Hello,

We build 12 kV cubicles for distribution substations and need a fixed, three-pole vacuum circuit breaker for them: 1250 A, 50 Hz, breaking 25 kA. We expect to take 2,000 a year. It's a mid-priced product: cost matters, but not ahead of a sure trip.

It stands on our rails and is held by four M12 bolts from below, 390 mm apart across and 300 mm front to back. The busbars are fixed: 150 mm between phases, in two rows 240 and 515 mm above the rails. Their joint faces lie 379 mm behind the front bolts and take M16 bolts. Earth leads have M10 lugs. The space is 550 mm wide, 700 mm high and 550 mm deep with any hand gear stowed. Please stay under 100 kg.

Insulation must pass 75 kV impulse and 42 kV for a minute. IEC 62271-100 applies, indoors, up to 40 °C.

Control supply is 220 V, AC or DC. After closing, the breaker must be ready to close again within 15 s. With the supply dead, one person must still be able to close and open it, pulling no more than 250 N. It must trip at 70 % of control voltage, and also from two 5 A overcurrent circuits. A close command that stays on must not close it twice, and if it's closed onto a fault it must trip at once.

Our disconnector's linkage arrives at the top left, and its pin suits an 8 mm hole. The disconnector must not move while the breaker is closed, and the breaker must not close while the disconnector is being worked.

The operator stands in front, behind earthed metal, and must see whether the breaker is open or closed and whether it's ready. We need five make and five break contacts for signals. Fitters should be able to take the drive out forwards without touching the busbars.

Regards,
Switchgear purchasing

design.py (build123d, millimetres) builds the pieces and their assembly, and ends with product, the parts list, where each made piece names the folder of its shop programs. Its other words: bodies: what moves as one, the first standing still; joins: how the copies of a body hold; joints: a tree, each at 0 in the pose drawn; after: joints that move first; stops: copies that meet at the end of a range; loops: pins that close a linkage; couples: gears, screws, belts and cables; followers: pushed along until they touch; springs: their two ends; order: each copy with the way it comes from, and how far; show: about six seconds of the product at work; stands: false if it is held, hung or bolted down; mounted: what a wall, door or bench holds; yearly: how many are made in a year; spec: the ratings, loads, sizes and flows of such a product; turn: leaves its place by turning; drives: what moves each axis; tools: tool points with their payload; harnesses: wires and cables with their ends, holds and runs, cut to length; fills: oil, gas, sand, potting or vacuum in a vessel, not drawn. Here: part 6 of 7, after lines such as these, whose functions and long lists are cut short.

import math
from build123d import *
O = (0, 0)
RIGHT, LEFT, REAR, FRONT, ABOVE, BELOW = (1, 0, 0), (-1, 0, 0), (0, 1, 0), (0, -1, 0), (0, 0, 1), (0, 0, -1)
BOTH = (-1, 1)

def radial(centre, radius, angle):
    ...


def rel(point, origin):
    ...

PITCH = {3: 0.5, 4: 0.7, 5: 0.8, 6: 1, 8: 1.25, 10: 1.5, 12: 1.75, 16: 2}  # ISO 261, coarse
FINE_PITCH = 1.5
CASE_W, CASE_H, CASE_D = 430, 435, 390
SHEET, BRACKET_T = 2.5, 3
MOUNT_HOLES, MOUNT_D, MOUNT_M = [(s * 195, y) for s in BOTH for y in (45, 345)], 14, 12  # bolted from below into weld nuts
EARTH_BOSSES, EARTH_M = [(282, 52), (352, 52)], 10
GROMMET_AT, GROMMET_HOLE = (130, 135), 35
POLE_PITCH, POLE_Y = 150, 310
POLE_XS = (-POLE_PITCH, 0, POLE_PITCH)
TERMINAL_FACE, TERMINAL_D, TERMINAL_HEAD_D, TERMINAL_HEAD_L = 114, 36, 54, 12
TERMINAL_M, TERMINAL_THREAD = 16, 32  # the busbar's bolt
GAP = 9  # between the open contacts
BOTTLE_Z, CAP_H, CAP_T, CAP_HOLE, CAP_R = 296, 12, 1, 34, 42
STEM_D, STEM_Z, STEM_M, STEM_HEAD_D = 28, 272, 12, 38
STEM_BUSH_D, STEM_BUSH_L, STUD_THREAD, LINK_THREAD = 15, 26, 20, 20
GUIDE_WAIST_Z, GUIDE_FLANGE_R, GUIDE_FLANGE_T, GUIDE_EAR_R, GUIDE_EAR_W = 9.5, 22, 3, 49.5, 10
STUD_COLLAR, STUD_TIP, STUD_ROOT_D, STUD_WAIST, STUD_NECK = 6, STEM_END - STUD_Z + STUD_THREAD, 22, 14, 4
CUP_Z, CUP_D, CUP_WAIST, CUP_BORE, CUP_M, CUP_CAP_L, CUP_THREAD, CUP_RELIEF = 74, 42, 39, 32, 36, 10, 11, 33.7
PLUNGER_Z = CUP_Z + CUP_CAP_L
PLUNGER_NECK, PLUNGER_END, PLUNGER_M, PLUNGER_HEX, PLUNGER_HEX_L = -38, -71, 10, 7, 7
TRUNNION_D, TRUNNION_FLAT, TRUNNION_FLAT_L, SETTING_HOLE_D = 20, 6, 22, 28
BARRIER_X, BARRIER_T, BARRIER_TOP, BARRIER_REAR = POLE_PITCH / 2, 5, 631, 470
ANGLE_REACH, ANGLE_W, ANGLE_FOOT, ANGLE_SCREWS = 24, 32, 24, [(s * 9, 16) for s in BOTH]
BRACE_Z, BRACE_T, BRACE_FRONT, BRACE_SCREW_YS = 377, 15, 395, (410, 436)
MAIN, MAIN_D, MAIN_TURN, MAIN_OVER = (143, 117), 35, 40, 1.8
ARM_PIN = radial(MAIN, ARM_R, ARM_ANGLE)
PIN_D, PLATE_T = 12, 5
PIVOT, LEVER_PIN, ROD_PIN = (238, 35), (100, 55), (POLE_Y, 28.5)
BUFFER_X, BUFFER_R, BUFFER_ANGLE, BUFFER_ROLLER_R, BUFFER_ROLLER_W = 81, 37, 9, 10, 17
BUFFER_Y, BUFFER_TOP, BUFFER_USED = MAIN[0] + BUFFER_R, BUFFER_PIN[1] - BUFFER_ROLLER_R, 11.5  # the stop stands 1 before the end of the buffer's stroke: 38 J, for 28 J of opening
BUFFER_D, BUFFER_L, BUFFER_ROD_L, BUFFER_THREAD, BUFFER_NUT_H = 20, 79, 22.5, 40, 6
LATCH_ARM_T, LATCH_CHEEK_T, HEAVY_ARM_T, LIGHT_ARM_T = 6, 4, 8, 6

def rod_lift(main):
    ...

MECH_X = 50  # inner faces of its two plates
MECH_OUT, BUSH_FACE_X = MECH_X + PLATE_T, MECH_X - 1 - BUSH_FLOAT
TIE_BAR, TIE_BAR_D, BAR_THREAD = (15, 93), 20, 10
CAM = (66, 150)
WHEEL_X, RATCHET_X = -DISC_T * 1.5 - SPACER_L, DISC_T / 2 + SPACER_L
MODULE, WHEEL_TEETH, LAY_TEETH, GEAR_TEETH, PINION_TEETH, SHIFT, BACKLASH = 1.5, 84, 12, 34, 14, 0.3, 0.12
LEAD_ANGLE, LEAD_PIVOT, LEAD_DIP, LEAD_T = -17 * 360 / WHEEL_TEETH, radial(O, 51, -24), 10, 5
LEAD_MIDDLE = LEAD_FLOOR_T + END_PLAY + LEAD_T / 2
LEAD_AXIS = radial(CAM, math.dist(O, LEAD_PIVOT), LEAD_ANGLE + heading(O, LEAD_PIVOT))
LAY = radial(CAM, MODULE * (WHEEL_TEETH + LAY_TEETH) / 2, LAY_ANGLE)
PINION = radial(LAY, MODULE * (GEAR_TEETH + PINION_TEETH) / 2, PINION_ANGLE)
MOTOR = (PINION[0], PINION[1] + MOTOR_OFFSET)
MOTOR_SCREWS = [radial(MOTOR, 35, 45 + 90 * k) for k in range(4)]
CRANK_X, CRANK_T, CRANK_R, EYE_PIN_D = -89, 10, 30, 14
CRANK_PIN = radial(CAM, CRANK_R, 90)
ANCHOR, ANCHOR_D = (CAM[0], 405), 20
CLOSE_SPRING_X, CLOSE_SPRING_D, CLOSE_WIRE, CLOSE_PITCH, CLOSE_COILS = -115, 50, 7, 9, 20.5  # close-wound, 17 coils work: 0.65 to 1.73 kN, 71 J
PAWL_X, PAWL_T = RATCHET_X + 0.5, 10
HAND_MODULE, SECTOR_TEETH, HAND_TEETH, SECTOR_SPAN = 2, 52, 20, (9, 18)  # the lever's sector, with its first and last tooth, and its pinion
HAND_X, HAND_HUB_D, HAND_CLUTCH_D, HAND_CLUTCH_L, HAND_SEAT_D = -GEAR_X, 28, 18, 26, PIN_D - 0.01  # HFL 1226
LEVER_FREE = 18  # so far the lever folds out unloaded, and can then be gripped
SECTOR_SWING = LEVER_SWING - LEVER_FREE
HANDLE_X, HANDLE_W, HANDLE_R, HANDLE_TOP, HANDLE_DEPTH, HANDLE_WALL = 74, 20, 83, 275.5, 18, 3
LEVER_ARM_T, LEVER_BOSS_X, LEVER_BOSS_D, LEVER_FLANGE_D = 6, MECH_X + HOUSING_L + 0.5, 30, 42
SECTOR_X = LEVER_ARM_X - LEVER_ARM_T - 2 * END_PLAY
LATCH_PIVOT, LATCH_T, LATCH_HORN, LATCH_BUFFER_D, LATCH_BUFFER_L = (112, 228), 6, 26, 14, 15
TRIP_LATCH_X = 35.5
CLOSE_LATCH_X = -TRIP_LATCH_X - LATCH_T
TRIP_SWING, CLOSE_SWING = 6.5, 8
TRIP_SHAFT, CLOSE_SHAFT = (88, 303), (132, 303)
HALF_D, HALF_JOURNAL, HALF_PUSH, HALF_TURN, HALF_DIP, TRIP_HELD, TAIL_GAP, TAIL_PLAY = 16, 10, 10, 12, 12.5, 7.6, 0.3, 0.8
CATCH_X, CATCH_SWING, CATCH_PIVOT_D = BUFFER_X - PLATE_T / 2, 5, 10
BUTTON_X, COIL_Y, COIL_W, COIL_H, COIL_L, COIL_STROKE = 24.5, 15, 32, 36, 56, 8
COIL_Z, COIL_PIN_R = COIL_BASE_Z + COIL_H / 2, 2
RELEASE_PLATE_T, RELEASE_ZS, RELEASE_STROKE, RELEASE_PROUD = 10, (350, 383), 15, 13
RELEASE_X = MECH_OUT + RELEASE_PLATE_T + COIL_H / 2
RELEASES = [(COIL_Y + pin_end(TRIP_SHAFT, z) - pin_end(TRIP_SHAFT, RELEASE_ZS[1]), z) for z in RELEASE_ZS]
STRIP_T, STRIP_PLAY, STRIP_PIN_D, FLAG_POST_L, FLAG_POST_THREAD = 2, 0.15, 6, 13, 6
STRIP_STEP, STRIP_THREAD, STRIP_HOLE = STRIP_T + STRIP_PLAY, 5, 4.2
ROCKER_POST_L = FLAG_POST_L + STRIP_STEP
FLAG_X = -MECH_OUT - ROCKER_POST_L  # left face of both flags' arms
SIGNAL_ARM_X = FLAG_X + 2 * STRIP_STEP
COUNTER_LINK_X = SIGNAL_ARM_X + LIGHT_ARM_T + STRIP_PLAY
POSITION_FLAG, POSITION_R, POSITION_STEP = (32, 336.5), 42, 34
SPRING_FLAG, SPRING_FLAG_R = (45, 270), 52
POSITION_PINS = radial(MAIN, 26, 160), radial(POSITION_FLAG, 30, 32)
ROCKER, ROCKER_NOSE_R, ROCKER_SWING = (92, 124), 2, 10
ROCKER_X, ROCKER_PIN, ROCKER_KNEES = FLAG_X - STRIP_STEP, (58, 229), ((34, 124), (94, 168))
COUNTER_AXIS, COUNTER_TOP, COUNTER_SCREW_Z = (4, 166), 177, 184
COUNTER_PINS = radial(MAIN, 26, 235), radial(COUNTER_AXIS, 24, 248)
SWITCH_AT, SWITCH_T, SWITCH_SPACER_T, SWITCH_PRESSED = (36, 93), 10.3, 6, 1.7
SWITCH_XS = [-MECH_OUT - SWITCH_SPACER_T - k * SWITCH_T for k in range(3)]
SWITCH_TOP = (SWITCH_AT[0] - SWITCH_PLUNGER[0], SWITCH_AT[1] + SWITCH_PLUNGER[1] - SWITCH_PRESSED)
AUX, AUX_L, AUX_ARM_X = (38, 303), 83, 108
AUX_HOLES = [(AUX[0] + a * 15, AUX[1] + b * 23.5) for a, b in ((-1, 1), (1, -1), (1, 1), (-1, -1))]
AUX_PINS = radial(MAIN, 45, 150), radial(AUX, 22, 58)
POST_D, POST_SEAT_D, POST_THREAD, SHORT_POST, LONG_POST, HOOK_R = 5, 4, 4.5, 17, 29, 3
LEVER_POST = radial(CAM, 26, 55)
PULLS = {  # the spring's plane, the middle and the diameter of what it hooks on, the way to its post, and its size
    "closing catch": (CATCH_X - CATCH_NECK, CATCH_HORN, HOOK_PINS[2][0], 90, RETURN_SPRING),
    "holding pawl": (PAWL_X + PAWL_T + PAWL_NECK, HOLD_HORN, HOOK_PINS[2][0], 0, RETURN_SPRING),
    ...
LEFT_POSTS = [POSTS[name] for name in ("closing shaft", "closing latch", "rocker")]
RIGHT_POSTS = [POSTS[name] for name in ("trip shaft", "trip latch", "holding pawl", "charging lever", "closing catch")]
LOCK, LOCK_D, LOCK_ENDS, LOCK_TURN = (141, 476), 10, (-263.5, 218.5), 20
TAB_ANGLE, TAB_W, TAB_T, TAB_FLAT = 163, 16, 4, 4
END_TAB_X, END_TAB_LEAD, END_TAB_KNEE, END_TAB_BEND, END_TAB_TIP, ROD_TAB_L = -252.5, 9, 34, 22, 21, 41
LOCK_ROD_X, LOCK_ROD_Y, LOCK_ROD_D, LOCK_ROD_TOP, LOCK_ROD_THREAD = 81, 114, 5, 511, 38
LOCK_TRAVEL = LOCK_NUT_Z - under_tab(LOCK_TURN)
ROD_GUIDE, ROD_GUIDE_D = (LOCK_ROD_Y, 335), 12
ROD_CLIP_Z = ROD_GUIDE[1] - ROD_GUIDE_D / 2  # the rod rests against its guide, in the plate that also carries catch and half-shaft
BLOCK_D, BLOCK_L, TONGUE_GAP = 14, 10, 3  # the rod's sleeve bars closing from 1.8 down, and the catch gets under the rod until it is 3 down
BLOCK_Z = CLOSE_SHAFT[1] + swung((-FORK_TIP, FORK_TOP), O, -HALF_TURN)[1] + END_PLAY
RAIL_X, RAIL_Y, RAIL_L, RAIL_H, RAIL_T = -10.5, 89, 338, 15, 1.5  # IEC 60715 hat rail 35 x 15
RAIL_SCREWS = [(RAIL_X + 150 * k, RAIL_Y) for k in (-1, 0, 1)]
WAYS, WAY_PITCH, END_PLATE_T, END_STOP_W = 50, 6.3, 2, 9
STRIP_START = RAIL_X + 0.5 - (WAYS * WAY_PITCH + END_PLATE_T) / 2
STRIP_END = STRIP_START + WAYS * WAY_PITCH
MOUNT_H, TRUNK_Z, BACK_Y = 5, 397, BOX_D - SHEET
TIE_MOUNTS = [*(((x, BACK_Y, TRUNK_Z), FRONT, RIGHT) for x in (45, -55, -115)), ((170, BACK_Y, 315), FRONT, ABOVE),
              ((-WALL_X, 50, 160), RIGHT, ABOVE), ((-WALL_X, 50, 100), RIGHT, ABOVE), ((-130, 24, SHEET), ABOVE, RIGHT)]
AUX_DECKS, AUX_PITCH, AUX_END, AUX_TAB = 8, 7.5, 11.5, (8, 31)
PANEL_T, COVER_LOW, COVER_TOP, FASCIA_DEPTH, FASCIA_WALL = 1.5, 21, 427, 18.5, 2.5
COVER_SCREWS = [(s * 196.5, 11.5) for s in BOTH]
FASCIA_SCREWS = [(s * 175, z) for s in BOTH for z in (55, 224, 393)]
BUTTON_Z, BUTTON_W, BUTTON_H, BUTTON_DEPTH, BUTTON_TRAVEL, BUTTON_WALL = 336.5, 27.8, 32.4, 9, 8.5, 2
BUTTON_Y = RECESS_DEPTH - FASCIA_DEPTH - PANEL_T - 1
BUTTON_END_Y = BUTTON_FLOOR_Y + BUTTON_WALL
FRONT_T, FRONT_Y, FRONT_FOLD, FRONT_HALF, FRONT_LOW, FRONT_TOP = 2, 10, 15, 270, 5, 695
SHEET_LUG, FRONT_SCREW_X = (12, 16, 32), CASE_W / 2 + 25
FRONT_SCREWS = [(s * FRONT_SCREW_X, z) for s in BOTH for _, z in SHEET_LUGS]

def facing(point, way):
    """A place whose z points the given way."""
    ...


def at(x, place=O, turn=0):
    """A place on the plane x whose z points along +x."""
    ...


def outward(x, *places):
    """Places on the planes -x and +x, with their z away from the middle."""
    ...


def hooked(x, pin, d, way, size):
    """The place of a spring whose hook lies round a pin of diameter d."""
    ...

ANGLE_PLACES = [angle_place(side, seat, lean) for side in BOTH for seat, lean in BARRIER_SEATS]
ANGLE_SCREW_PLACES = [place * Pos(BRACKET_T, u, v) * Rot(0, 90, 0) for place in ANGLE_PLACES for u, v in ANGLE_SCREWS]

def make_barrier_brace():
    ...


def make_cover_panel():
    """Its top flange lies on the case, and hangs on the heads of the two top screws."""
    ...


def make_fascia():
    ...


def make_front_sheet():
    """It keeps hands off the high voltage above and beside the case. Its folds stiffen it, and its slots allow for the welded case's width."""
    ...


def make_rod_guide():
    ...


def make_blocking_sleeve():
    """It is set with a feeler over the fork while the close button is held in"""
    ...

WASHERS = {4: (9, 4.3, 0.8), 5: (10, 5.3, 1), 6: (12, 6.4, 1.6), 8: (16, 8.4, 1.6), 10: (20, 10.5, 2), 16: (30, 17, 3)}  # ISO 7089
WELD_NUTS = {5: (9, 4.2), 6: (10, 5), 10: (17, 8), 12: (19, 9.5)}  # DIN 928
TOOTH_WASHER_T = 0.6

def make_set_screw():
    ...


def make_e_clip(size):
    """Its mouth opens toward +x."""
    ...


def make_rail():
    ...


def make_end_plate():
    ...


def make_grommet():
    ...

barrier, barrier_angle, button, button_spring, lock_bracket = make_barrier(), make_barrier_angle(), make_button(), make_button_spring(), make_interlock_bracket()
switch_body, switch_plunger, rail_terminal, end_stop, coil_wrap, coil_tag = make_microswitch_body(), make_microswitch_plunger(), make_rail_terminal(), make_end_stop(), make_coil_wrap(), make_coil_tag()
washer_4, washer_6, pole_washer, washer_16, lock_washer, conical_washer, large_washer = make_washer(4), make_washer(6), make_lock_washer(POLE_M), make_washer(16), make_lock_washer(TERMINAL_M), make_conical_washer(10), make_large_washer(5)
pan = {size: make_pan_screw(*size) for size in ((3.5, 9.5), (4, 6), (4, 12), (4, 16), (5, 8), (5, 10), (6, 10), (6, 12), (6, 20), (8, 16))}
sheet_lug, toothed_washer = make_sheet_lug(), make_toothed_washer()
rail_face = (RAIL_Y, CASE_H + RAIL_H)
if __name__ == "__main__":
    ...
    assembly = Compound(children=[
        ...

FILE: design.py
        facing((LOCK_ROD_X, LOCK_ROD_Y, ROD_CLIP_Z), BELOW) * Rot(0, 0, -90) * make_e_clip(4),  # Rod clip-1
        Pos(LOCK_ROD_X, LOCK_ROD_Y, BLOCK_Z + BLOCK_L / 2) * make_blocking_sleeve(),  # Blocking sleeve-1
        at(LOCK_ROD_X + LOCK_ROD_D / 2 + 4, (LOCK_ROD_Y, BLOCK_Z + BLOCK_L / 2)) * make_set_screw(),  # Sleeve screw-1
        at(MECH_OUT, ROD_GUIDE) * make_rod_guide(),  # Rod guide-1
        Pos(RAIL_X, RAIL_Y, CASE_H) * make_rail(),  # Terminal rail-1
        *[Pos(x, y, CASE_H + RAIL_T) * pan[5, 8] for x, y in RAIL_SCREWS],  # Rail screw
        *[at(STRIP_START + k * WAY_PITCH, rail_face) * rail_terminal for k in range(WAYS)],  # Rail terminal
        at(STRIP_END, rail_face) * make_end_plate(),  # End plate-1
        *[at(x, rail_face) * end_stop for x in (STRIP_START - END_STOP_W, STRIP_END + END_PLATE_T)],  # End stop
        Pos(*GROMMET_AT, CASE_H) * make_grommet(),  # Grommet-1

        *[at(s * BARRIER_X - BARRIER_T / 2) * barrier for s in BOTH],  # Barrier
        *[place * barrier_angle for place in ANGLE_PLACES],  # Barrier angle
        *[place * pan[5, 10] for place in ANGLE_SCREW_PLACES],  # Angle screw
        *[place * facing((ANGLE_REACH, 0, -BARRIER_T), BELOW) * washer_6 for place in ANGLE_PLACES],  # Barrier washer
        *[place * facing((ANGLE_REACH, 0, -BARRIER_T - WASHERS[6][2]), BELOW) * pan[6, 10] for place in ANGLE_PLACES],  # Barrier screw
        Pos(0, 0, BRACE_Z) * make_barrier_brace(),  # Barrier brace-1
        *[place * pan[6, 20] for place in outward(BARRIER_X + BARRIER_T / 2, *((y, BRACE_Z) for y in BRACE_SCREW_YS))],  # Brace screw

        facing((0, 0, 0), FRONT) * make_cover_panel(),  # Cover panel-1
        facing((0, -PANEL_T, 0), FRONT) * make_fascia(),  # Fascia-1
        *[facing((x, 0, z), REAR) * pan[3.5, 9.5] for x, z in FASCIA_SCREWS],  # Fascia screw
        facing((-BUTTON_X, BUTTON_Y, BUTTON_Z), FRONT) * button,  # Close button-1
        facing((BUTTON_X, BUTTON_Y, BUTTON_Z), FRONT) * button,  # Trip button-1
        *[facing((s * BUTTON_X, BUTTON_Y + BUTTON_WALL, BUTTON_Z), REAR) * button_spring for s in BOTH],  # Button spring
        *[facing((s * BUTTON_X, BUTTON_END_Y, BUTTON_Z), REAR) * washer_4 for s in BOTH],  # Button washer
        *[facing((s * BUTTON_X, BUTTON_END_Y + WASHERS[4][2], BUTTON_Z), REAR) * pan[3.5, 9.5] for s in BOTH],  # Button screw
        *[facing((x, -PANEL_T, z), FRONT) * large_washer for x, z in COVER_SCREWS],  # Cover washer
        *[facing((x, -PANEL_T - 1, z), FRONT) * pan[5, 10] for x, z in COVER_SCREWS],  # Cover screw
        Pos() * make_front_sheet(),  # Front sheet-1
        *[facing((x, FRONT_Y, z), FRONT) * toothed_washer for x, z in FRONT_SCREWS],  # Sheet lock washer
        *[facing((x, FRONT_Y - TOOTH_WASHER_T, z), FRONT) * pan[5, 10] for x, z in FRONT_SCREWS],  # Sheet screw
    ])


# ================================================================ product
S235, S355, DC01, C45, TURNING_STEEL = "mild steel S235", "structural steel S355", "steel DC01", "steel C45", "free-cutting steel 11SMnPb30"
ALLOY_STEEL, HEADING_STEEL, CASE_STEEL, SPRING_STEEL, STAINLESS = "alloy steel 42CrMo4", "cold-heading steel C10C", "case-hardening steel 16MnCr5", "spring steel", "stainless steel 304L"
WHITE, ZINC, BLACK, SILVER = "#f2f2f0 paint", "zinc steel", "blackened steel", "silver"
POLES = (1, 2, 3)
HOOK_PIN_COPIES = ["Pawl hook pin-1", "Pawl hook pin-2", "Latch hook pin-1", "Latch hook pin-2", "Rocker hook pin-1"]
HOOKED_COPIES = ["Closing catch-1", "Holding pawl-1", "Closing latch-1", "Trip latch-1", "Rocker-1"]
WIPE = round(rod_lift(MAIN_TURN + MAIN_OVER + 0.5) - GAP, 1)


def made(material, finish, *names, **more):
    return {name: {"folder": name.lower().replace(" ", "_"), "material": material, "finish": finish, **more} for name in names}


def bought(what, *names, **more):
    return {name: {"bought": what, **more} for name in names}


def unit(what, name, material, finish, grams, **more):
    return bought(what, name, material=material, finish=finish, grams=grams, **more)


def thread(male, d, pitch, start, end):
    return {"male": male, "d": d, "pitch": pitch, "from": start, "to": end}


def tapped(start, end, origin, *places):
    """M4 holes along z, at places about an origin."""
    return [thread(False, 4, 0.7, [*rel(place, origin), start], [*rel(place, origin), end]) for place in places]


def copies(name, *numbers):
    return [f"{name}-{n}" for n in numbers]


def each(name, count):
    return copies(name, *range(1, count + 1))


def the(*names, n=1):
    return [f"{name}-{n}" for name in names]


def joined(how, base, *others):
    return [[other, base, how] for other in others]


def hinge(name, x, place, on="frame", **more):
    return {"name": name, "type": "hinge", "on": on, "moves": name, "at": [x, *place], "axis": RIGHT, **more}


def slide(name, point, way, low, high, on="frame", **more):
    return {"name": name, "type": "slide", "on": on, "moves": name, "at": point, "axis": way, "range": [low, high], **more}


def loop(first, second, x, place, **more):
    return {"between": [first, second], "at": [x, *place], "axis": RIGHT, **more}


def stop(joint, value, *between):
    return {"joint": joint, "at": value, "between": between}


def follower(joint, toward, *between):
    return {"joint": joint, "between": between, "toward": toward}


def pushed(joint, *between):
    return {"joint": joint, "between": between, "pushed": True}


def spring(copy, first, start, second, end):
    return {"copy": copy, "from": [first, start], "to": [second, end]}


def pull(copy, body):
    place, (*_, length) = hooked(*PULLS[body]), PULLS[body][-1]
    return spring(copy, body, list(place.position), "frame", list((place * Pos(0, 0, length)).position))


def first(*names):
    return {"put": names}


def put(way, travel, *names):
    return {"put": names, "from": way, "travel": travel}


def lead(path, *names):
    return {"put": names, "path": path}


def group(name, *steps):
    return {"group": name, "steps": steps}


def pole_steps(n):
    """A vacuum interrupter is brazed and cast into its pole; link and pull rod go in from below."""
    def own(*names):
        return the(*names, n=n)

    return [
        group(f"moving end {n}", first(*own("Moving stem")), put(BELOW, 40, *own("Stem bush")), put(ABOVE, 20, *own("Moving contact")), put(BELOW, 120, *own("Bellows shield")),
              put(BELOW, 120, *own("Bellows")), put(BELOW, 70, *own("End cap"))),
        group(f"fixed end {n}", first(f"End cap-{n + 3}"), put(BELOW, 20, *own("Getter")), put(ABOVE, 90, *own("Fixed stem")), put(ABOVE, 40, f"Stem bush-{n + 3}"),
              put(BELOW, 80, *own("End shield")), put(BELOW, 20, *own("Contact"))),
        group(f"pull rod {n}", first(*own("Spring cup")), put(ABOVE, 20, *own("Rod stud")), put(ABOVE, 220, *own("Pull rod")),
              put(BELOW, 100, *own("Wipe spring")), put(BELOW, 70, *own("Wipe plunger")), put(BELOW, 100, *own("Cup cap"))),
        group(f"pole {n}", first(*own("Ceramic envelope")), put(BELOW, 140, *own("Arc shield")), put(BELOW, 110, f"@moving end {n}"), put(ABOVE, 80, f"@fixed end {n}"),
              {"put": own("Cushion"), "in_place": "poured"}, put(ABOVE, 40, *own("Upper terminal")), put(ABOVE, 20, f"Stem washer-{n + 3}"), put(ABOVE, 70, *own("Stem screw")),
              put(BELOW, 20, *own("Lower terminal"), *copies("Pole insert", *range(4 * n - 3, 4 * n + 1))), put(ABOVE, 480, *own("Pole body")),
              put(BELOW, 260, *own("Guide bush")), put(BELOW, 220, *own("Flexible link")), put(BELOW, 170, *own("Conical washer")), put(BELOW, 190, *own("Link screw")),
              put(BELOW, 210, *own("Clamp plate")), put(BELOW, 210, *own("Stem washer")), put(BELOW, 240, f"@pull rod {n}")),
        put(ABOVE, 80, f"@pole {n}"), put(BELOW, 40, *own("Trunnion nut")),
    ]


def lever_steps(n):
    return [
        group(f"pole lever {n}", first(f"Lever hub-{n}"), put(LEFT, 30, f"Lever plate-{n}"), put(RIGHT, 30, f"Spring bridge-{n}"), put(RIGHT, 30, f"Lever plate-{n + 3}"),
              put(LEFT, 30, f"Lever bush-{n}"), put(RIGHT, 30, f"Lever bush-{n + 3}"), put(RIGHT, 50, f"Rod trunnion-{n}"),
              put(LEFT, 20, f"Trunnion circlip-{2 * n - 1}"), put(RIGHT, 20, f"Trunnion circlip-{2 * n}")),
        lead([[0, -110, 0], [0, 0, 13], [0, -230, 0]], f"@pole lever {n}"),
    ]


def solenoid_steps(n, name):
    """The wound bobbin drops into the yoke, where core and sleeve pin it; then the plunger goes in."""
    frame, winding = the("Coil frame", "Coil winding", n=n) if n < 3 else the("Release frame", "Release winding", n=n - 2)
    (plunger, pin), lug = PLUNGERS[name], ABOVE if n < 3 else RIGHT
    return [
        group(f"bobbin {n}", first(f"Coil bobbin-{n}"), put(lug, 20, *copies("Coil tag", 2 * n - 1, 2 * n)), *({"put": [copy], "in_place": "wound"} for copy in (winding, f"Coil wrap-{n}"))),
        group(f"plunger {n}", first(plunger), put(REAR, 30, pin), put(REAR, 120, f"Plunger spring-{n}")),
        group(name, first(frame), put(ABOVE, 40, f"@bobbin {n}"), put(FRONT, 70, f"Coil core-{n}"), put(FRONT, 50, f"Coil sleeve-{n}"),
              put(FRONT, 120, f"@plunger {n}"), put(LEFT, 30, f"Coil clip-{n}")),
    ]


MOTOR_NAME = "DC gear motor 220 V 70 W, 60 rpm, 6 N m, 60 mm square"
BUFFER_NAME = "industrial shock absorber M20 x 1.5, stroke 12.5, 41 N m"
SWITCH_NAME = "snap-action microswitch V3, plunger, 16 A 250 V, tabs 4.8"
COUNTER_NAME = "mechanical stroke counter, five digits"
AUX_NAME = "rotary auxiliary switch, 8 make and 8 break contacts, 10 A 250 V"
TRIP_PADDLE_WAY, TRIP_SCREW_WAY, TAB_WAY, END_TAB_WAY = ((0, *radial(O, 1, angle)) for angle in (90 - TRIP_HELD, 180 - TRIP_HELD, TAB_ANGLE - 90, TAB_ANGLE - 90 - END_TAB_LEAD))
PLUNGERS = {  # each solenoid's moving body: plunger and pin
    "closing coil": the("Coil plunger", "Closing pin"), "trip coil": ["Coil plunger-2", "Trip pin-1"],
    **{f"release {n}": the("Release plunger", "Release pin", n=n) for n in (1, 2)},
}

# The electrics. Main circuit: 12 kV, 1250 A from the cubicle's bars through each pole. Three control supplies of 220 V AC or DC, fused in the cubicle:
#   terminals 1, 2    trip command, 0.3 A: bridge, make contact 1 of the auxiliary switch, trip coil
#   terminals 3, 4    close command, 0.3 A: bridge, anti-pump relay, microswitch 1, break contact 1, closing coil; make contact 2 feeds the relay
#   terminals 5, 6    motor, 0.4 A: bridge, microswitches 2 and 3, motor
#   terminal 7        earth, to its screw on the right side plate
#   terminals 8-11    two overcurrent releases, 5 A from the current transformers, for as long as the relay lets it through
#   terminals 12-35   the auxiliary switch's free contacts, six make and six break
WIRE, RELEASE_WIRE, EARTH_WIRE = "0.75 mm2 black", "1.5 mm2 black", "1.5 mm2 green-yellow"
FREE_CONTACTS = [(kind, deck) for kind in ("make", "break") for deck in range(3, AUX_DECKS + 1)]
STRIP_GROUPS = {"supply": (1, 6), "earth": (7, 7), "releases": (8, 11), "signals a": (12, 23), "signals b": (24, 35)}  # first and last terminal
LOOM_Y, LOOM_Z = 146, 452


def strip_middle(low, high):
    return STRIP_START + (low + high - 1) / 2 * WAY_PITCH


def wire_end(copy, by, point, out, **more):
    return {"on": copy, "by": by, "at": point, "out": out, **more}


def tie(number, bundle):
    foot, way, along = TIE_MOUNTS[number - 1]
    return {"tie": f"Tie mount-{number}", "at": [p + w * (MOUNT_H + bundle / 2) for p, w in zip(foot, way)], "along": along}


def breakout(point, along):
    return {"at": point, "along": along}


def loom(*via):
    return {"via": via, "cover": "ties"}


product = {
    "name": "12 kV fixed vacuum circuit breaker",
    "yearly": 2000,
    "pieces": {
        **made(S235, WHITE, "Floor pan", "Hood", "Left side plate", "Right side plate", "Rib", "Bearing boss", "Floor pad", "Spring seat"),
        **made(S235, WHITE, "Buffer stand", threads=[thread(False, BUFFER_D, FINE_PITCH, [0, 0, BUFFER_TOP - SHEET - BUFFER_THREAD], [0, 0, BUFFER_TOP - SHEET])]),
        **made(S355, WHITE, "Pole bar", "Buffer web"),
        **made(S235, WHITE, "Sheet lug", threads=[thread(False, 5, PITCH[5], [-SHEET_LUG[0] / 2, 0, FRONT_SCREW_X - CASE_W / 2], [SHEET_LUG[0] / 2, 0, FRONT_SCREW_X - CASE_W / 2])]),
        **made(DC01, WHITE, "Cover panel", "Front sheet"),
        **made("PC-ABS V0", "#f4f3f3 plastic", "Fascia", "Lever handle"),
        **made("PC-ABS V0", "#2f8f72 plastic", "Close button", folder="button"),
        **made("PC-ABS V0", "#e8323f plastic", "Trip button", folder="button"),
        **made("PC-ABS V0", "#d9d6c8 plastic", "Board tray"),
        **made("FR4", "green", "Control board"),
        **made("GPO-3 laminate", "#f0eeec plastic", "Barrier", "Barrier brace", "Switch spacer"),
        **made("G10 laminate", "#d5dcc0 plastic", "Release plate"),
        **made("cast epoxy", "#b8230c plastic", "Pole body", "Pull rod"),
        **made("silicone", "grey rubber", "Cushion"),
        **made("ceramic Al2O3", "white", "Ceramic envelope"),
        **made(STAINLESS, "stainless steel", "End cap", "Clamp plate"),
        **made(STAINLESS, "stainless steel", "Bellows shield", "End shield", folder="stem_shield"),
        **made("stainless steel 316L", "stainless steel", "Bellows"),
        **made("copper-chromium contact", "copper", "Contact", "Moving contact"),
        **made("copper OFHC", "copper", "Fixed stem", "Moving stem", "Arc shield"),
        **made(STAINLESS, "stainless steel", "Stem bush", threads=[thread(False, STEM_M, PITCH[STEM_M], [0, 0, 0], [0, 0, STEM_BUSH_L])]),
        **made("copper ETP", SILVER, "Upper terminal", "Lower terminal", threads=[thread(False, TERMINAL_M, 2, [0, TERMINAL_FACE, 0], [0, TERMINAL_FACE - TERMINAL_THREAD, 0])]),
        **made("brass C360", "brass", "Pole insert"),
        **made("brass C360", "nickel", "Coil sleeve"),
        **made("PA6", "white plastic", "Guide bush"),
        **made(C45, ZINC, "Rod stud", threads=[thread(True, STEM_M, 1.75, [0, 0, 4], [0, 0, STUD_TIP])]),
        **made(C45, ZINC, "Spring cup", threads=[thread(False, CUP_M, FINE_PITCH, [0, 0, 0], [0, 0, CUP_THREAD])]),
        **made("bronze CuSn12", "bronze", "Cup cap", threads=[thread(True, CUP_M, FINE_PITCH, [0, 0, 0], [0, 0, CUP_CAP_L])]),
        **made(C45, ZINC, "Wipe plunger", threads=[thread(True, PLUNGER_M, PITCH[PLUNGER_M], [0, 0, PLUNGER_END], [0, 0, PLUNGER_NECK])]),
        **made(C45, ZINC, "Rod trunnion", threads=[thread(False, PLUNGER_M, PITCH[PLUNGER_M], [0, -TRUNNION_FLAT, 0], [0, TRUNNION_D / 2, 0])]),
        **made(S235, ZINC, "Earth boss", threads=[thread(False, EARTH_M, 1.5, [0, 0, 3], [0, 0, -10])]),
        **made(S235, ZINC, "Bearing sleeve", "Floating sleeve", "Bearing housing", "Top bar", "Back bar", "Mechanism foot", "Coil shelf",
               "Lever hub", "Spring bridge", "Lever boss", "Switch bar", "Barrier angle"),
        **made(S235, ZINC, "Left mechanism plate", threads=tapped(0, PLATE_T, O, *LEFT_POSTS)),
        **made(S235, ZINC, "Right mechanism plate", threads=tapped(0, PLATE_T, O, *RIGHT_POSTS)),
        **made(S355, ZINC, "Lever arm", threads=tapped(0, LEVER_ARM_T, CAM, LEVER_POST)),
        **made(S355, "yellow zinc steel", "Main shaft"),
        **made(S355, ZINC, "Pole arm", "Latch arm", "Latch cheek", "Buffer arm", "Toggle link", "Lever plate", "Crank", "Crank pin", "Spring eye", "Spring plate", "Lever sector", "Lever stop pin", "Closing catch",
               "Paddle", "Trip paddle", "Release paddle", "Blocking finger", "Interlock lever", "Interlock tab"),
        **made(S355, ZINC, "Signal arm", threads=tapped(0, LIGHT_ARM_T, MAIN, POSITION_PINS[0], COUNTER_PINS[0])),
        **made(S355, ZINC, "Auxiliary arm", threads=tapped(0, LIGHT_ARM_T, MAIN, AUX_PINS[0])),
        **made(DC01, ZINC, "Interlock bracket", "Coil plate", "Counter bracket", "Position link", "Counter link", "Auxiliary link", "Rocker"),
        **made(DC01, "#10b890 paint", "Position flag"),
        **made(DC01, "#f2de1c paint", "Spring flag"),
        **made(C45, ZINC, "Tie bar", "Spring anchor", "Interlock shaft"),
        **made(ALLOY_STEEL, ZINC, "Pivot rod"),
        **made(TURNING_STEEL, ZINC, "Link spacer", "Cam spacer", "Pawl collar", "Latch collar", "Rod guide", "Blocking sleeve"),
        **made(S235, ZINC, "Interlock rod"),
        **made("bolt steel 23MnB4", ZINC, "Short post", "Long post", threads=[thread(True, POST_SEAT_D, 0.7, [0, 0, 0], [0, 0, -POST_THREAD])]),
        **made(TURNING_STEEL, ZINC, "Flag post", threads=tapped(FLAG_POST_L, FLAG_POST_L - FLAG_POST_THREAD, O, O)),
        **made(TURNING_STEEL, ZINC, "Rocker post", threads=tapped(ROCKER_POST_L, ROCKER_POST_L - FLAG_POST_THREAD, O, O)),
        **made(HEADING_STEEL, ZINC, "Shoulder screw", threads=[thread(True, 4, 0.7, [0, 0, 0], [0, 0, -STRIP_THREAD])]),
        **made(ALLOY_STEEL, BLACK, "Cam shaft", "Charging wheel", "Closing cam", "Ratchet", "Lead pawl", "Holding pawl",
               "Latch pivot", "Closing latch", "Trip latch", "Closing half shaft", "Trip half shaft"),
        **made(CASE_STEEL, "steel", "Lay shaft"),
        **made(ALLOY_STEEL, "steel", "Lay gear", "Motor pinion", "Hand pinion"),
        **made(CASE_STEEL, BLACK, "Cam roller", "Latch roller", "Roller pin", "Trip roller", "Trip roller pin", "Lead pawl pin", "Buffer roller"),
        **made(CASE_STEEL, ZINC, "Link pin"),
        **made("acetal (POM)", "white plastic", "Signal cam", "Switch roller"),
        **made(DC01, ZINC, "Coil frame", "Release frame", folder="coil_frame"),
        **made("PA6-GF30 V0", "black plastic", "Coil bobbin"),
        **made("copper winding", "copper", "Coil winding", "Release winding"),
        **made("cold-heading steel C10C", ZINC, "Coil core"),
        **made(TURNING_STEEL, ZINC, "Coil plunger", "Release plunger"),
        **made("stainless steel 303", "stainless steel", "Closing pin", "Trip pin", "Release pin"),
        **made("stainless steel 304", "stainless steel", "Plunger spring", "Lead pawl spring"),
        **made(SPRING_STEEL, "#5a1a12 paint", "Opening spring"),
        **made(SPRING_STEEL, ZINC, "Return spring", "Paddle spring", "Closing paddle spring", "Latch spring", "Lever spring", "Button spring", "Interlock spring"),

        **bought("ISO4762 M16x35", "Terminal bolt", finish=BLACK),
        **bought("ISO4762 M12x50", "Stem screw"),
        **bought("ISO7380 M10x30", "Link screw"),
        **bought("ISO4762 M10x30", "Pole screw", finish=ZINC),
        **bought("ISO4762 M10x35", "Back screw", finish=ZINC),
        **bought("ISO4762 M8x20", "Back bar screw", finish=ZINC),
        **bought("ISO4762 M8x16", "Foot screw", finish=ZINC),
        **bought("ISO4762 M6x12", "Bar screw", finish=ZINC),
        **bought("ISO4762 M6x16", "Plate screw", finish=ZINC),
        **bought("ISO4762 M4x20", "Release screw", finish=ZINC),
        **bought("ISO4762 M4x12", "Motor screw", finish=ZINC),
        **bought("ISO4762 M4x10", "Paddle screw", finish=ZINC),
        **bought("ISO4762 M3x45", "Microswitch screw", finish=ZINC),
        **bought("ISO7045 M8x16", "Top screw"),
        **bought("ISO10642 M4x12", "Handle screw", finish=ZINC),
        **bought("ISO4026 M4x4", "Sleeve screw"),
        **bought("ISO7045 M6x20", "Brace screw", material="PA6", finish="white plastic"),
        **bought("ISO7045 M6x10", "Barrier screw"),
        **bought("ISO7045 M6x12", "Coil plate screw"),
        **bought("ISO7045 M5x10", "Interlock bracket screw", "Angle screw", "Cover screw", "Sheet screw"),
        **bought("ISO7045 M5x8", "Earth screw", "Rail screw"),
        **bought("ISO7045 M4x16", "Tab screw"),
        **bought("ISO7045 M4x12", "Auxiliary switch screw", "Board screw"),
        **bought("ISO7045 M4x6", "Coil screw", "Counter screw", "Counter bracket screw"),
        **bought("TAPPING 3.5x9.5", "Fascia screw", "Button screw"),
        **bought("ISO4035 M10", "Trunnion nut"),
        **bought("ISO4035 M4", "Link nut"),
        **bought("ISO4032 M3", "Microswitch nut"),
        **bought("ISO4032 M5", "Rod nut"),
        **bought("ISO7089 M16", "Terminal washer"),
        **bought("toothed lock washer M5, DIN 6797 A, 5.3 x 10 x 0.6", "Earth lock washer", "Sheet lock washer", material=SPRING_STEEL, finish=ZINC, grams=0.2),
        **bought("ISO7089 M8", "Top washer", "Foot washer"),
        **bought("ISO7089 M6", "Barrier washer", "Coil plate washer"),
        **bought("ISO7089 M4", "Button washer", "Release washer"),
        **bought("DIN6799 9", "Link clip", "Pivot clip", "Eye clip", "Lay clip", "Catch clip", finish=ZINC),
        **bought("DIN6799 7", "Trip roller clip", finish=ZINC),
        **bought("DIN6799 4", "Rod clip", "Roller clip", finish=ZINC),
        **bought("DIN6799 3.2", "Coil clip"),
        **bought("ISO2338 6x20", "Latch dowel"),
        **bought("BEARING 6004", "Bearing inner ring", "Bearing outer ring"),
        **bought("shaft circlip DIN 471 20 x 1.2, groove 19 x 1.3", "Main shaft circlip", "Anchor circlip", "Cam shaft circlip", "Trunnion circlip", material=SPRING_STEEL, finish=BLACK, grams=1.3, flexible=True),
        **unit("bore circlip DIN 472 42 x 1.75, groove 44.5 x 1.85", "Sleeve circlip", SPRING_STEEL, BLACK, 5.4, flexible=True),
        **unit("spring lock washer M6, DIN 127 B, 6.1 x 11.8 x 1.6", "Plate washer", SPRING_STEEL, ZINC, 0.9),
        **unit("spring lock washer M8, DIN 127 B, 8.1 x 14.8 x 2", "Foot lock washer", SPRING_STEEL, ZINC, 1.7),
        **bought("spring lock washer M10, DIN 127 B, 10.2 x 18.1 x 2.2", "Pole washer", material=SPRING_STEEL, finish=ZINC, grams=2.7),
        **unit("spring lock washer M16, DIN 127 B, 16.2 x 27.4 x 3.5", "Terminal lock washer", SPRING_STEEL, ZINC, 9.2),
        **unit("conical spring washer DIN 6796 10", "Conical washer", SPRING_STEEL, BLACK, 6.5),
        **unit("conical spring washer DIN 6796 12", "Stem washer", SPRING_STEEL, BLACK, 12.2),
        **unit("laminated copper connector 1250 A, 96 foils 46 x 0.1, press-welded and silvered ends", "Flexible link", "copper ETP", "copper", 480),
        **unit("large or penny washer ISO7093 M5, 15 x 1, zinc steel", "Cover washer", "steel", ZINC, 1.2),
        **unit("large or penny washer ISO7093 M3, 9 x 0.8, zinc steel", "Microswitch washer", "steel", ZINC, 0.35),
        **unit("opened split pin ISO1234 3.2 x 20, in 10 mm pin, zinc-plated steel", "Split pin", "steel", ZINC, 1.4, set=True),
        **unit("slotted spring pin ISO 8752 5 x 28, heavy duty, 17.54 kN", "Crank cross pin", SPRING_STEEL, BLACK, 2.6),
        **unit("grooved pin with neck DIN 1469 2 x 12", "Pawl hook pin", "steel", "steel", 0.3),
        **unit("grooved pin with neck DIN 1469 2 x 6", "Rocker hook pin", "steel", "steel", 0.13),
        **unit("grooved pin with neck DIN 1469 4 x 12", "Latch hook pin", "steel", "steel", 1.1),
        **unit("flanged composite bush 10 x 12 x 7, flange 18", "Half shaft bush", "steel", "bronze", 2.87),
        **unit("flanged composite bush 12 x 14 x 7, flange 20", "Lay bush", "steel", "bronze", 3.35),
        **bought("wrapped composite bush 12 x 14 x 15", "Lever bush", "Buffer roller bush", material="steel", finish="bronze", grams=4.59),
        **unit("wrapped composite bush 14 x 16 x 15", "Eye bush", "steel", "bronze", 5.3),
        **unit("wrapped composite bush 20 x 23 x 15", "Boss bush", "steel", "bronze", 11.4),
        **unit("drawn cup needle bearing HK1512, 15 x 21 x 12", "Needle bush", "steel", "steel", 11),
        **unit("needle roller bush HK 1012, 10 x 14 x 12, greased", "Trip needle bush", "steel", "steel", 4.8),
        **unit("drawn cup roller clutch with needle bearings HFL1226, 12 x 18 x 26, 12 N m", "Hand clutch", "steel", "steel", 18),
        **unit("hardened inner ring IR 12 x 15 x 12", "Needle ring", "bearing steel 100Cr6", "steel", 5.8),
        **unit("polyurethane buffer sleeve 6 x 14 x 15, 90 Shore A", "Latch buffer", "rubber", "black rubber", 2.3),
        **unit("square weld nut DIN 928 M5", "Case weld nut", "steel", WHITE, 1.9, threads=[thread(False, 5, PITCH[5], [0, 0, 0], [0, 0, WELD_NUTS[5][1]])]),
        **bought("square weld nut DIN 928 M6", "Foot weld nut", "Shelf weld nut", material="steel", finish=ZINC, grams=2.7, threads=[thread(False, 6, PITCH[6], [0, 0, 0], [0, 0, WELD_NUTS[6][1]])]),
        **unit("square weld nut DIN 928 M10", "Back nut", "steel", WHITE, 13, threads=[thread(False, 10, PITCH[10], [0, 0, 0], [0, 0, WELD_NUTS[10][1]])]),
        **unit("square weld nut DIN 928 M12", "Mounting nut", "steel", WHITE, 18, threads=[thread(False, MOUNT_M, PITCH[MOUNT_M], [0, 0, 0], [0, 0, WELD_NUTS[MOUNT_M][1]])]),
        **unit("lock nut M20 x 1.5 for a shock absorber, 24 across flats, 6 high", "Buffer nut", "steel", BLACK, 9, threads=[thread(False, BUFFER_D, FINE_PITCH, [0, 0, 0], [0, 0, BUFFER_NUT_H])]),
        **unit("close-wound extension spring by the length, 50 x 7, EN 10270-1 DH, cut to 20.5 coils", "Closing spring", SPRING_STEEL, BLACK, 838),
        **unit("one-way sprag clutch 12 x 32 x 10, 9 N m", "Sprag clutch", "bearing steel 100Cr6", "steel", 40),
        **unit("red die spring ISO 10243 32 x 16, 76 free, 172 N/mm", "Wipe spring", SPRING_STEEL, "red paint", 150.6),
        **unit("polyester insulating tape 0.06, class B, 5 kV, five turns", "Coil wrap", "PET", "yellow plastic", 1.7, flexible=True),
        **unit("solder pin 1.25 x 9, tinned brass", "Coil tag", "brass", "tin", 0.1),
        **unit("getter ring 52 x 40 x 0.5, zirconium alloy on stainless strip", "Getter", STAINLESS, "stainless steel", 3.2),
        **unit(BUFFER_NAME, "Buffer body", "steel", BLACK, 133, threads=[thread(True, BUFFER_D, FINE_PITCH, [0, 0, -3], [0, 0, 8 - BUFFER_L])]),
        **unit(BUFFER_NAME, "Buffer rod", "steel", "steel", 16.4),
        **unit(MOTOR_NAME, "Motor case", "aluminium", "grey paint", 1470, threads=tapped(0, 10, MOTOR, *MOTOR_SCREWS)),
        **unit(MOTOR_NAME, "Motor shaft", "steel", "steel", 22),
        **unit(SWITCH_NAME, "Microswitch body", "PBT-GF30", "#1c4f9c plastic", 6.1),
        **unit(SWITCH_NAME, "Microswitch plunger", "PBT-GF30", "red plastic", 0.1),
        **unit(COUNTER_NAME, "Counter body", "ABS", "black plastic", 32),
        **unit(COUNTER_NAME, "Counter lever", "steel", ZINC, 7),
        **unit(AUX_NAME, "Auxiliary switch body", "PA6", "#e6e2d4 plastic", 220, threads=tapped(0, -10, AUX, *AUX_HOLES)),
        **unit(AUX_NAME, "Auxiliary switch crank", "steel", ZINC, 32, threads=tapped(0, 4, AUX, AUX_PINS[1])),
        **unit("DIN rail IEC 60715 35 x 15, slotted, 338 long", "Terminal rail", "steel", ZINC, 220),
        **unit("DIN rail feed-through terminal 4 mm2, 500 V 32 A", "Rail terminal", "PA6", "#e4e7ec plastic", 8),
        **unit("end plate for DIN rail terminal 4 mm2", "End plate", "PA6", "#e4e7ec plastic", 2),
        **unit("DIN rail end stop, 9 wide", "End stop", "PA6", "#e4e7ec plastic", 9),
        **unit("bridge rectifier 6 A 800 V, 15 mm square, wire leads", "Bridge rectifier", "cast epoxy", "black plastic", 4),
        **unit("self-adhesive cable tie mount 20 x 20", "Tie mount", "PA6", "white plastic", 1),
        **unit("push-in rubber grommet for a 35 hole in 2.5 sheet, bore 28", "Grommet", "rubber", "black rubber", 6, flexible=True),
    },
    "bodies": {  # rollers, spacers and link pins are free to turn, but stand with the body that carries them
        "frame": ["Floor pan-1"],
        "cam shaft": [*the("Cam shaft", "Charging wheel", "Closing cam", "Ratchet", "Signal cam", "Crank", "Crank cross pin", "Crank pin", "Eye clip", "Cam shaft circlip"),
                      *each("Cam spacer", 4), *copies("Bearing inner ring", 3, 4), *the("Roller pin", "Latch roller", "Lead pawl pin")],
        "lead pawl": ["Lead pawl-1"],
        "lower eye": the("Spring eye", "Spring plate", "Eye bush"),
        "upper eye": the("Spring eye", "Spring plate", "Eye bush", n=2),
        "lay shaft": [*the("Lay shaft", "Lay gear", "Sprag clutch"), *each("Lay clip", 2)],
        "hand pinion": the("Hand pinion", "Hand clutch"),
        "motor": the("Motor shaft", "Motor pinion"),
        "lever sector": the("Lever sector", "Lever stop pin"),
        "charging lever": [*the("Lever arm", "Lever boss", "Boss bush", "Lever handle"), *each("Handle screw", 2), "Short post-5"],
        "closing catch": ["Closing catch-1", "Pawl hook pin-1"],
        "holding pawl": ["Holding pawl-1", "Pawl hook pin-2"],
        "main shaft": [*the("Main shaft", "Latch arm", "Latch cheek", "Signal arm", "Auxiliary arm", "Trip roller pin", "Trip roller clip", "Trip roller", "Trip needle bush", "Cam roller", "Needle bush", "Needle ring"), *each("Pole arm", 6),
                       *each("Buffer arm", 2), *the("Buffer roller", "Buffer roller bush"), *copies("Link pin", 7, 8), *copies("Link clip", 7, 8),
                       *each("Bearing inner ring", 2), *each("Main shaft circlip", 2), *each("Link pin", 3), *each("Link clip", 3), *copies("Link spacer", 4, 5), *copies("Shoulder screw", 4, 7, 9)],
        **{f"toggle {n}": [*copies("Toggle link", n, n + 3), f"Link spacer-{n}"] for n in POLES},
        **{f"pole lever {n}": [*the("Lever hub", "Spring bridge", "Lever plate", "Lever bush", n=n), *the("Lever plate", "Lever bush", "Link pin", "Link clip", n=n + 3)] for n in POLES},
        **{f"contact {n}": the("Moving stem", "Stem bush", "Moving contact", "Bellows shield", "Clamp plate", "Stem washer", "Rod stud", "Pull rod", "Spring cup", "Cup cap", n=n) for n in POLES},
        **{f"rod {n}": [*the("Wipe plunger", "Rod trunnion", "Trunnion nut", n=n), *copies("Trunnion circlip", 2 * n - 1, 2 * n)] for n in POLES},
        "buffer": ["Buffer rod-1"],
        "closing latch": ["Closing latch-1", "Latch hook pin-1"],
        "trip latch": ["Trip latch-1", "Latch hook pin-2"],

        "closing shaft": [*the("Closing half shaft", "Paddle", "Blocking finger"), *copies("Paddle screw", 1, 3)],
        "trip shaft": [*the("Trip half shaft", "Trip paddle", "Release paddle"), *copies("Paddle screw", 2, 4)],
        **{name: [*moving, f"Coil clip-{n}"] for n, (name, moving) in enumerate(PLUNGERS.items(), 1)},
        "close button": the("Close button", "Button washer", "Button screw"),
        "trip button": ["Trip button-1", *the("Button washer", "Button screw", n=2)],
        "position link": ["Position link-1"],
        "position flag": ["Position flag-1", "Shoulder screw-5", "Link nut-1"],
        "rocker": [*the("Rocker", "Switch bar", "Switch roller", "Roller clip", "Rocker hook pin"), "Shoulder screw-6", "Link nut-2"],
        "spring flag": ["Spring flag-1"],
        **{f"microswitch {n}": [f"Microswitch plunger-{n}"] for n in (1, 2, 3)},
        "counter link": ["Counter link-1"],
        "counter": ["Counter lever-1", "Shoulder screw-8", "Link nut-3"],
        "auxiliary link": ["Auxiliary link-1"],
        "auxiliary switch": ["Auxiliary switch crank-1", "Shoulder screw-10"],
        "interlock": [*the("Interlock shaft", "Interlock lever", "Interlock tab"), *each("Tab screw", 2), *each("Split pin", 2)],
        "interlock rod": [*the("Interlock rod", "Rod clip", "Blocking sleeve", "Sleeve screw"), *each("Rod nut", 2)],
    },
    "joins": [  # steel screws, posts and nuts without a lock washer or lock nut, the cup caps and the buffer get thread locker, which isn't listed
        *joined("weld", "Floor pan-1", *the("Left side plate", "Right side plate", "Hood", "Floor pad", "Buffer stand"), *each("Rib", 6), *each("Spring seat", 3), *copies("Case weld nut", 16, 17), *each("Mounting nut", 4)),
        *joined("weld", "Hood-1", *the("Left side plate", "Right side plate"), *each("Rib", 6), *each("Case weld nut", 15), *each("Back nut", 2)),
        *[join for bar in each("Pole bar", 2) for join in joined("weld", bar, *the("Left side plate", "Right side plate"), *each("Rib", 6))],
        *joined("weld", "Buffer web-1", *the("Floor pan", "Buffer stand"), *copies("Rib", 4, 5)),
        *joined("weld", "Mechanism foot-1", *each("Foot weld nut", 4)), *joined("weld", "Coil shelf-1", *each("Shelf weld nut", 5)),  # all weld nuts are projection-welded
        *joined("weld", "Left side plate-1", "Bearing boss-1", *copies("Earth boss", 1, 2), *copies("Sheet lug", 1, 2)),
        *joined("weld", "Right side plate-1", "Bearing boss-2", *copies("Earth boss", 3, 4), *copies("Sheet lug", 3, 4)),
        ["Floating sleeve-1", "Left side plate-1", "press"], ["Bearing sleeve-1", "Right side plate-1", "press"], ["Sleeve circlip-1", "Bearing sleeve-1", "snap"],
        ["Bearing housing-1", "Left mechanism plate-1", "weld"], ["Bearing housing-2", "Right mechanism plate-1", "weld"],
        *joined("press", "Main shaft-1", *copies("Bearing inner ring", 1, 2)),
        *joined("press", "Cam shaft-1", *copies("Bearing inner ring", 3, 4), "Crank cross pin-1"),
        *joined("weld", "Main shaft-1", *each("Pole arm", 6), *the("Latch arm", "Latch cheek", "Signal arm", "Auxiliary arm"), *each("Buffer arm", 2)),
        *joined("press", "Trip roller pin-1", *the("Latch arm", "Latch cheek")), *joined("press", "Charging wheel-1", *the("Roller pin", "Lead pawl pin")), ["Needle bush-1", "Cam roller-1", "press"],
        ["Trip needle bush-1", "Trip roller-1", "press"], ["Buffer roller bush-1", "Buffer roller-1", "press"], ["Hand clutch-1", "Hand pinion-1", "press"],
        *[[*the("Latch buffer", "Latch dowel", n=n), "press"] for n in (1, 2, 3)],
        *[join for n in POLES for join in (
            *joined("weld", f"Lever hub-{n}", *copies("Lever plate", n, n + 3)),
            *joined("weld", f"Spring bridge-{n}", *copies("Lever plate", n, n + 3)),
            *joined("press", f"Lever hub-{n}", *copies("Lever bush", n, n + 3)),
            *joined("braze", f"Ceramic envelope-{n}", *copies("End cap", n, n + 3), f"Arc shield-{n}"),
            *joined("braze", f"Fixed stem-{n}", f"End cap-{n + 3}", f"End shield-{n}", f"Contact-{n}", f"Stem bush-{n + 3}"),
            [f"Bellows-{n}", f"End cap-{n}", "braze"],  # its other end is brazed to the shield on the moving stem, and stands under "springs"
            [f"Getter-{n}", f"End cap-{n + 3}", "weld"],  # the getter is spot-welded
            *joined("braze", f"Moving stem-{n}", f"Bellows shield-{n}", f"Moving contact-{n}", f"Stem bush-{n}"),
            [f"Guide bush-{n}", f"End cap-{n}", "snap"],
            *([f"Cushion-{n}", insert, "overmould"] for insert in (f"Ceramic envelope-{n}", *copies("End cap", n, n + 3))),
            *([f"Pole body-{n}", insert, "overmould"] for insert in the("Cushion", "Fixed stem", "Upper terminal", "Lower terminal", n=n) + copies("Pole insert", *range(4 * n - 3, 4 * n + 1))),
            *([f"Pull rod-{n}", insert, "overmould"] for insert in the("Rod stud", "Spring cup", n=n)))],
        *joined("press", "Left mechanism plate-1", *the("Lay bush", "Latch dowel", "Rocker post"), *each("Half shaft bush", 2), *each("Flag post", 2)),
        *joined("press", "Right mechanism plate-1", "Lay bush-2", *copies("Latch dowel", 2, 3), *copies("Half shaft bush", 3, 4), "Rod guide-1"),
        ["Boss bush-1", "Lever boss-1", "press"],
        ["Lever boss-1", "Lever arm-1", "weld"], ["Lever stop pin-1", "Lever sector-1", "weld"],
        ["Crank pin-1", "Crank-1", "weld"], ["Switch bar-1", "Rocker-1", "weld"], ["Motor pinion-1", "Motor shaft-1", "press"],
        *[[pin, piece, "press"] for pin, piece in zip(HOOK_PIN_COPIES, HOOKED_COPIES)],
        *[[*the(name, "Spring eye", n=n), how] for n in (1, 2) for name, how in (("Spring plate", "weld"), ("Eye bush", "press"))],
        *[join for n, frame in enumerate(each("Coil frame", 2) + each("Release frame", 2), 1) for join in ([f"Coil sleeve-{n}", f"Coil core-{n}", "press"], [f"Coil core-{n}", frame, "stake"])],
        *[[winding, f"Coil bobbin-{n}", "glue"] for n, winding in enumerate(each("Coil winding", 2) + each("Release winding", 2), 1)],  # wound on and varnished
        *[join for n in (1, 2, 3, 4) for join in joined("glue", f"Coil bobbin-{n}", f"Coil wrap-{n}", *copies("Coil tag", 2 * n - 1, 2 * n))],
        *[[*moving, "press"] for moving in PLUNGERS.values()],
        *joined("press", "Sprag clutch-1", "Lay gear-1", "Lay shaft-1"),
        *joined("solder", "Control board-1", *each("Bridge rectifier", 3)),
        *joined("glue", "Hood-1", *each("Tie mount", 4)), *joined("glue", "Left side plate-1", *copies("Tie mount", 5, 6)), ["Tie mount-7", "Floor pan-1", "glue"],
        *joined("snap", "Terminal rail-1", *each("Rail terminal", WAYS), *each("End stop", 2), "End plate-1"),  # the end plate snaps onto the last terminal
    ],
    "joints": [
        hinge("cam shaft", 0, CAM, after={"close button": BUTTON_TRAVEL, "main shaft": MAIN_TURN + MAIN_OVER}),  # a full turn needs the latch freed; the cam itself lifts the main shaft
        hinge("lay shaft", 0, LAY),
        hinge("hand pinion", HAND_X + HAND_CLUTCH_L / 2, LAY),
        hinge("motor", -MECH_X, PINION),
        hinge("upper eye", CLOSE_SPRING_X, ANCHOR),
        slide("lower eye", [CLOSE_SPRING_X, CAM[0], (ANCHOR[1] + CRANK_PIN[1]) / 2], BELOW, 0, 2 * CRANK_R, "upper eye", flexes="Closing spring-1"),
        hinge("lever sector", SECTOR_X + LEVER_ARM_T / 2, CAM, range=[0, SECTOR_SWING]),
        hinge("charging lever", HANDLE_X, CAM, "lever sector", range=[0, LEVER_FREE]),
        hinge("lead pawl", WHEEL_X + LEAD_MIDDLE, LEAD_AXIS, "cam shaft", range=[0, LEAD_DIP]),
        hinge("holding pawl", PAWL_X + PAWL_T / 2, TIE_BAR, range=[-8, 1]),
        hinge("main shaft", 0, MAIN, range=[0, MAIN_TURN + MAIN_OVER + 0.1]),
        *[joint for n, x in zip(POLES, POLE_XS) for joint in (
            hinge(f"toggle {n}", x, ARM_PIN, "main shaft"),
            hinge(f"pole lever {n}", x, PIVOT),
            {**slide(f"rod {n}", [x, POLE_Y, BOTTLE_Z + GUIDE_WAIST_Z], ABOVE, 0, GAP + WIPE), "type": "turn-slide", "about": RIGHT},  # it leans 0.06 degrees in the guide bush as the lever swings
            slide(f"contact {n}", [x, POLE_Y, PLUNGER_Z], ABOVE, -WIPE, 0, f"rod {n}"))],
        slide("buffer", [BUFFER_X, BUFFER_Y, BUFFER_TOP], ABOVE, 0, BUFFER_USED),
        hinge("closing latch", CLOSE_LATCH_X + LATCH_T / 2, LATCH_PIVOT, range=[-CLOSE_SWING, 0]),
        hinge("trip latch", TRIP_LATCH_X + LATCH_T / 2, LATCH_PIVOT, range=[-1, TRIP_SWING]),
        hinge("closing shaft", 0, CLOSE_SHAFT, range=[-HALF_TURN, 0]),
        hinge("closing catch", BUFFER_X, LATCH_PIVOT, range=[-CATCH_SWING, 0]),
        hinge("trip shaft", 0, TRIP_SHAFT, range=[TRIP_HELD - HALF_TURN, TRIP_HELD]),
        slide("close button", [-BUTTON_X, BUTTON_Y, BUTTON_Z], REAR, 0, BUTTON_TRAVEL),
        slide("trip button", [BUTTON_X, BUTTON_Y, BUTTON_Z], REAR, 0, BUTTON_TRAVEL),
        slide("closing coil", [-BUTTON_X, COIL_Y, COIL_Z], REAR, 0, COIL_STROKE),
        slide("trip coil", [BUTTON_X, COIL_Y, COIL_Z], REAR, 0, COIL_STROKE),
        *[slide(f"release {n}", [RELEASE_X, *place], REAR, 0, RELEASE_STROKE) for n, place in enumerate(RELEASES, 1)],
        hinge("position link", SIGNAL_ARM_X, POSITION_PINS[0], "main shaft"),
        hinge("position flag", FLAG_X, POSITION_FLAG),
        hinge("rocker", ROCKER_X, ROCKER, range=[-ROCKER_SWING - 1, 1]),
        hinge("spring flag", FLAG_X, SPRING_FLAG, range=[-1, 25]),
        *[slide(f"microswitch {n}", [x - SWITCH_T / 2, *SWITCH_TOP], ABOVE, SWITCH_PRESSED - 2.2, SWITCH_PRESSED) for n, x in enumerate(SWITCH_XS, 1)],
        hinge("counter link", COUNTER_LINK_X, COUNTER_PINS[0], "main shaft"),
        hinge("counter", COUNTER_LINK_X, COUNTER_AXIS),
        hinge("auxiliary link", AUX_ARM_X, AUX_PINS[0], "main shaft"),
        hinge("auxiliary switch", AUX_ARM_X, AUX),
        hinge("interlock", 0, LOCK, range=[0, LOCK_TURN]),
        slide("interlock rod", [LOCK_ROD_X, LOCK_ROD_Y, CASE_H], ABOVE, -LOCK_TRAVEL, 0),
    ],
    "stops": [
        *[stop("lever sector", turn, "Lever stop pin-1", "Right mechanism plate-1") for turn in (0, SECTOR_SWING)],
        *[stop("charging lever", turn, "Lever arm-1", "Lever stop pin-1") for turn in (0, LEVER_FREE)],
        *[stop("lead pawl", turn, "Lead pawl-1", "Charging wheel-1") for turn in (0, LEAD_DIP)],
        stop("main shaft", 0, "Buffer arm-1", "Buffer stand-1"),
        *[entry for n, name in enumerate(("Close button", "Trip button"), 1) for entry in (
            stop(name.lower(), 0, f"Button washer-{n}", "Fascia-1"), stop(name.lower(), BUTTON_TRAVEL, f"{name}-1", "Fascia-1"))],
        *[entry for n, (name, (plunger, _)) in enumerate(PLUNGERS.items(), 1) for entry in (
            stop(name, 0, *the("Coil clip", "Coil core", n=n)), stop(name, COIL_STROKE if n < 3 else RELEASE_STROKE, plunger, f"Coil core-{n}"))],
        stop("closing catch", -CATCH_SWING, "Closing catch-1", "Rod guide-1"),
        stop("interlock rod", 0, "Rod clip-1", "Rod guide-1"),
        stop("interlock", LOCK_TURN, "Interlock tab-1", "Rod nut-1"),  # the rod then stands on the blocking finger
    ],
    "loops": [
        *[entry for n, x in zip(POLES, POLE_XS) for entry in (
            loop(f"toggle {n}", f"pole lever {n}", x, LEVER_PIN), loop(f"rod {n}", f"pole lever {n}", x, ROD_PIN))],
        loop("lower eye", "cam shaft", CLOSE_SPRING_X, CRANK_PIN),
        loop("position link", "position flag", FLAG_X + STRIP_STEP, POSITION_PINS[1]),
        loop("counter link", "counter", COUNTER_LINK_X, COUNTER_PINS[1]),
        loop("auxiliary link", "auxiliary switch", AUX_ARM_X, AUX_PINS[1]),
    ],
    "couples": [
        {"follows": "lay shaft", "drive": "cam shaft", "ratio": -WHEEL_TEETH / LAY_TEETH, "between": ["Lay shaft-1", "Charging wheel-1"]},
        {"follows": "hand pinion", "drive": "lever sector", "ratio": -SECTOR_TEETH / HAND_TEETH, "between": ["Hand pinion-1", "Lever sector-1"]},  # its clutch takes the lay shaft along on the way down
        {"follows": "motor", "drive": "lay shaft", "ratio": -GEAR_TEETH / PINION_TEETH, "between": ["Motor pinion-1", "Lay gear-1"]},  # as in charging; in closing the sprag clutch overruns and the motor stands
    ],
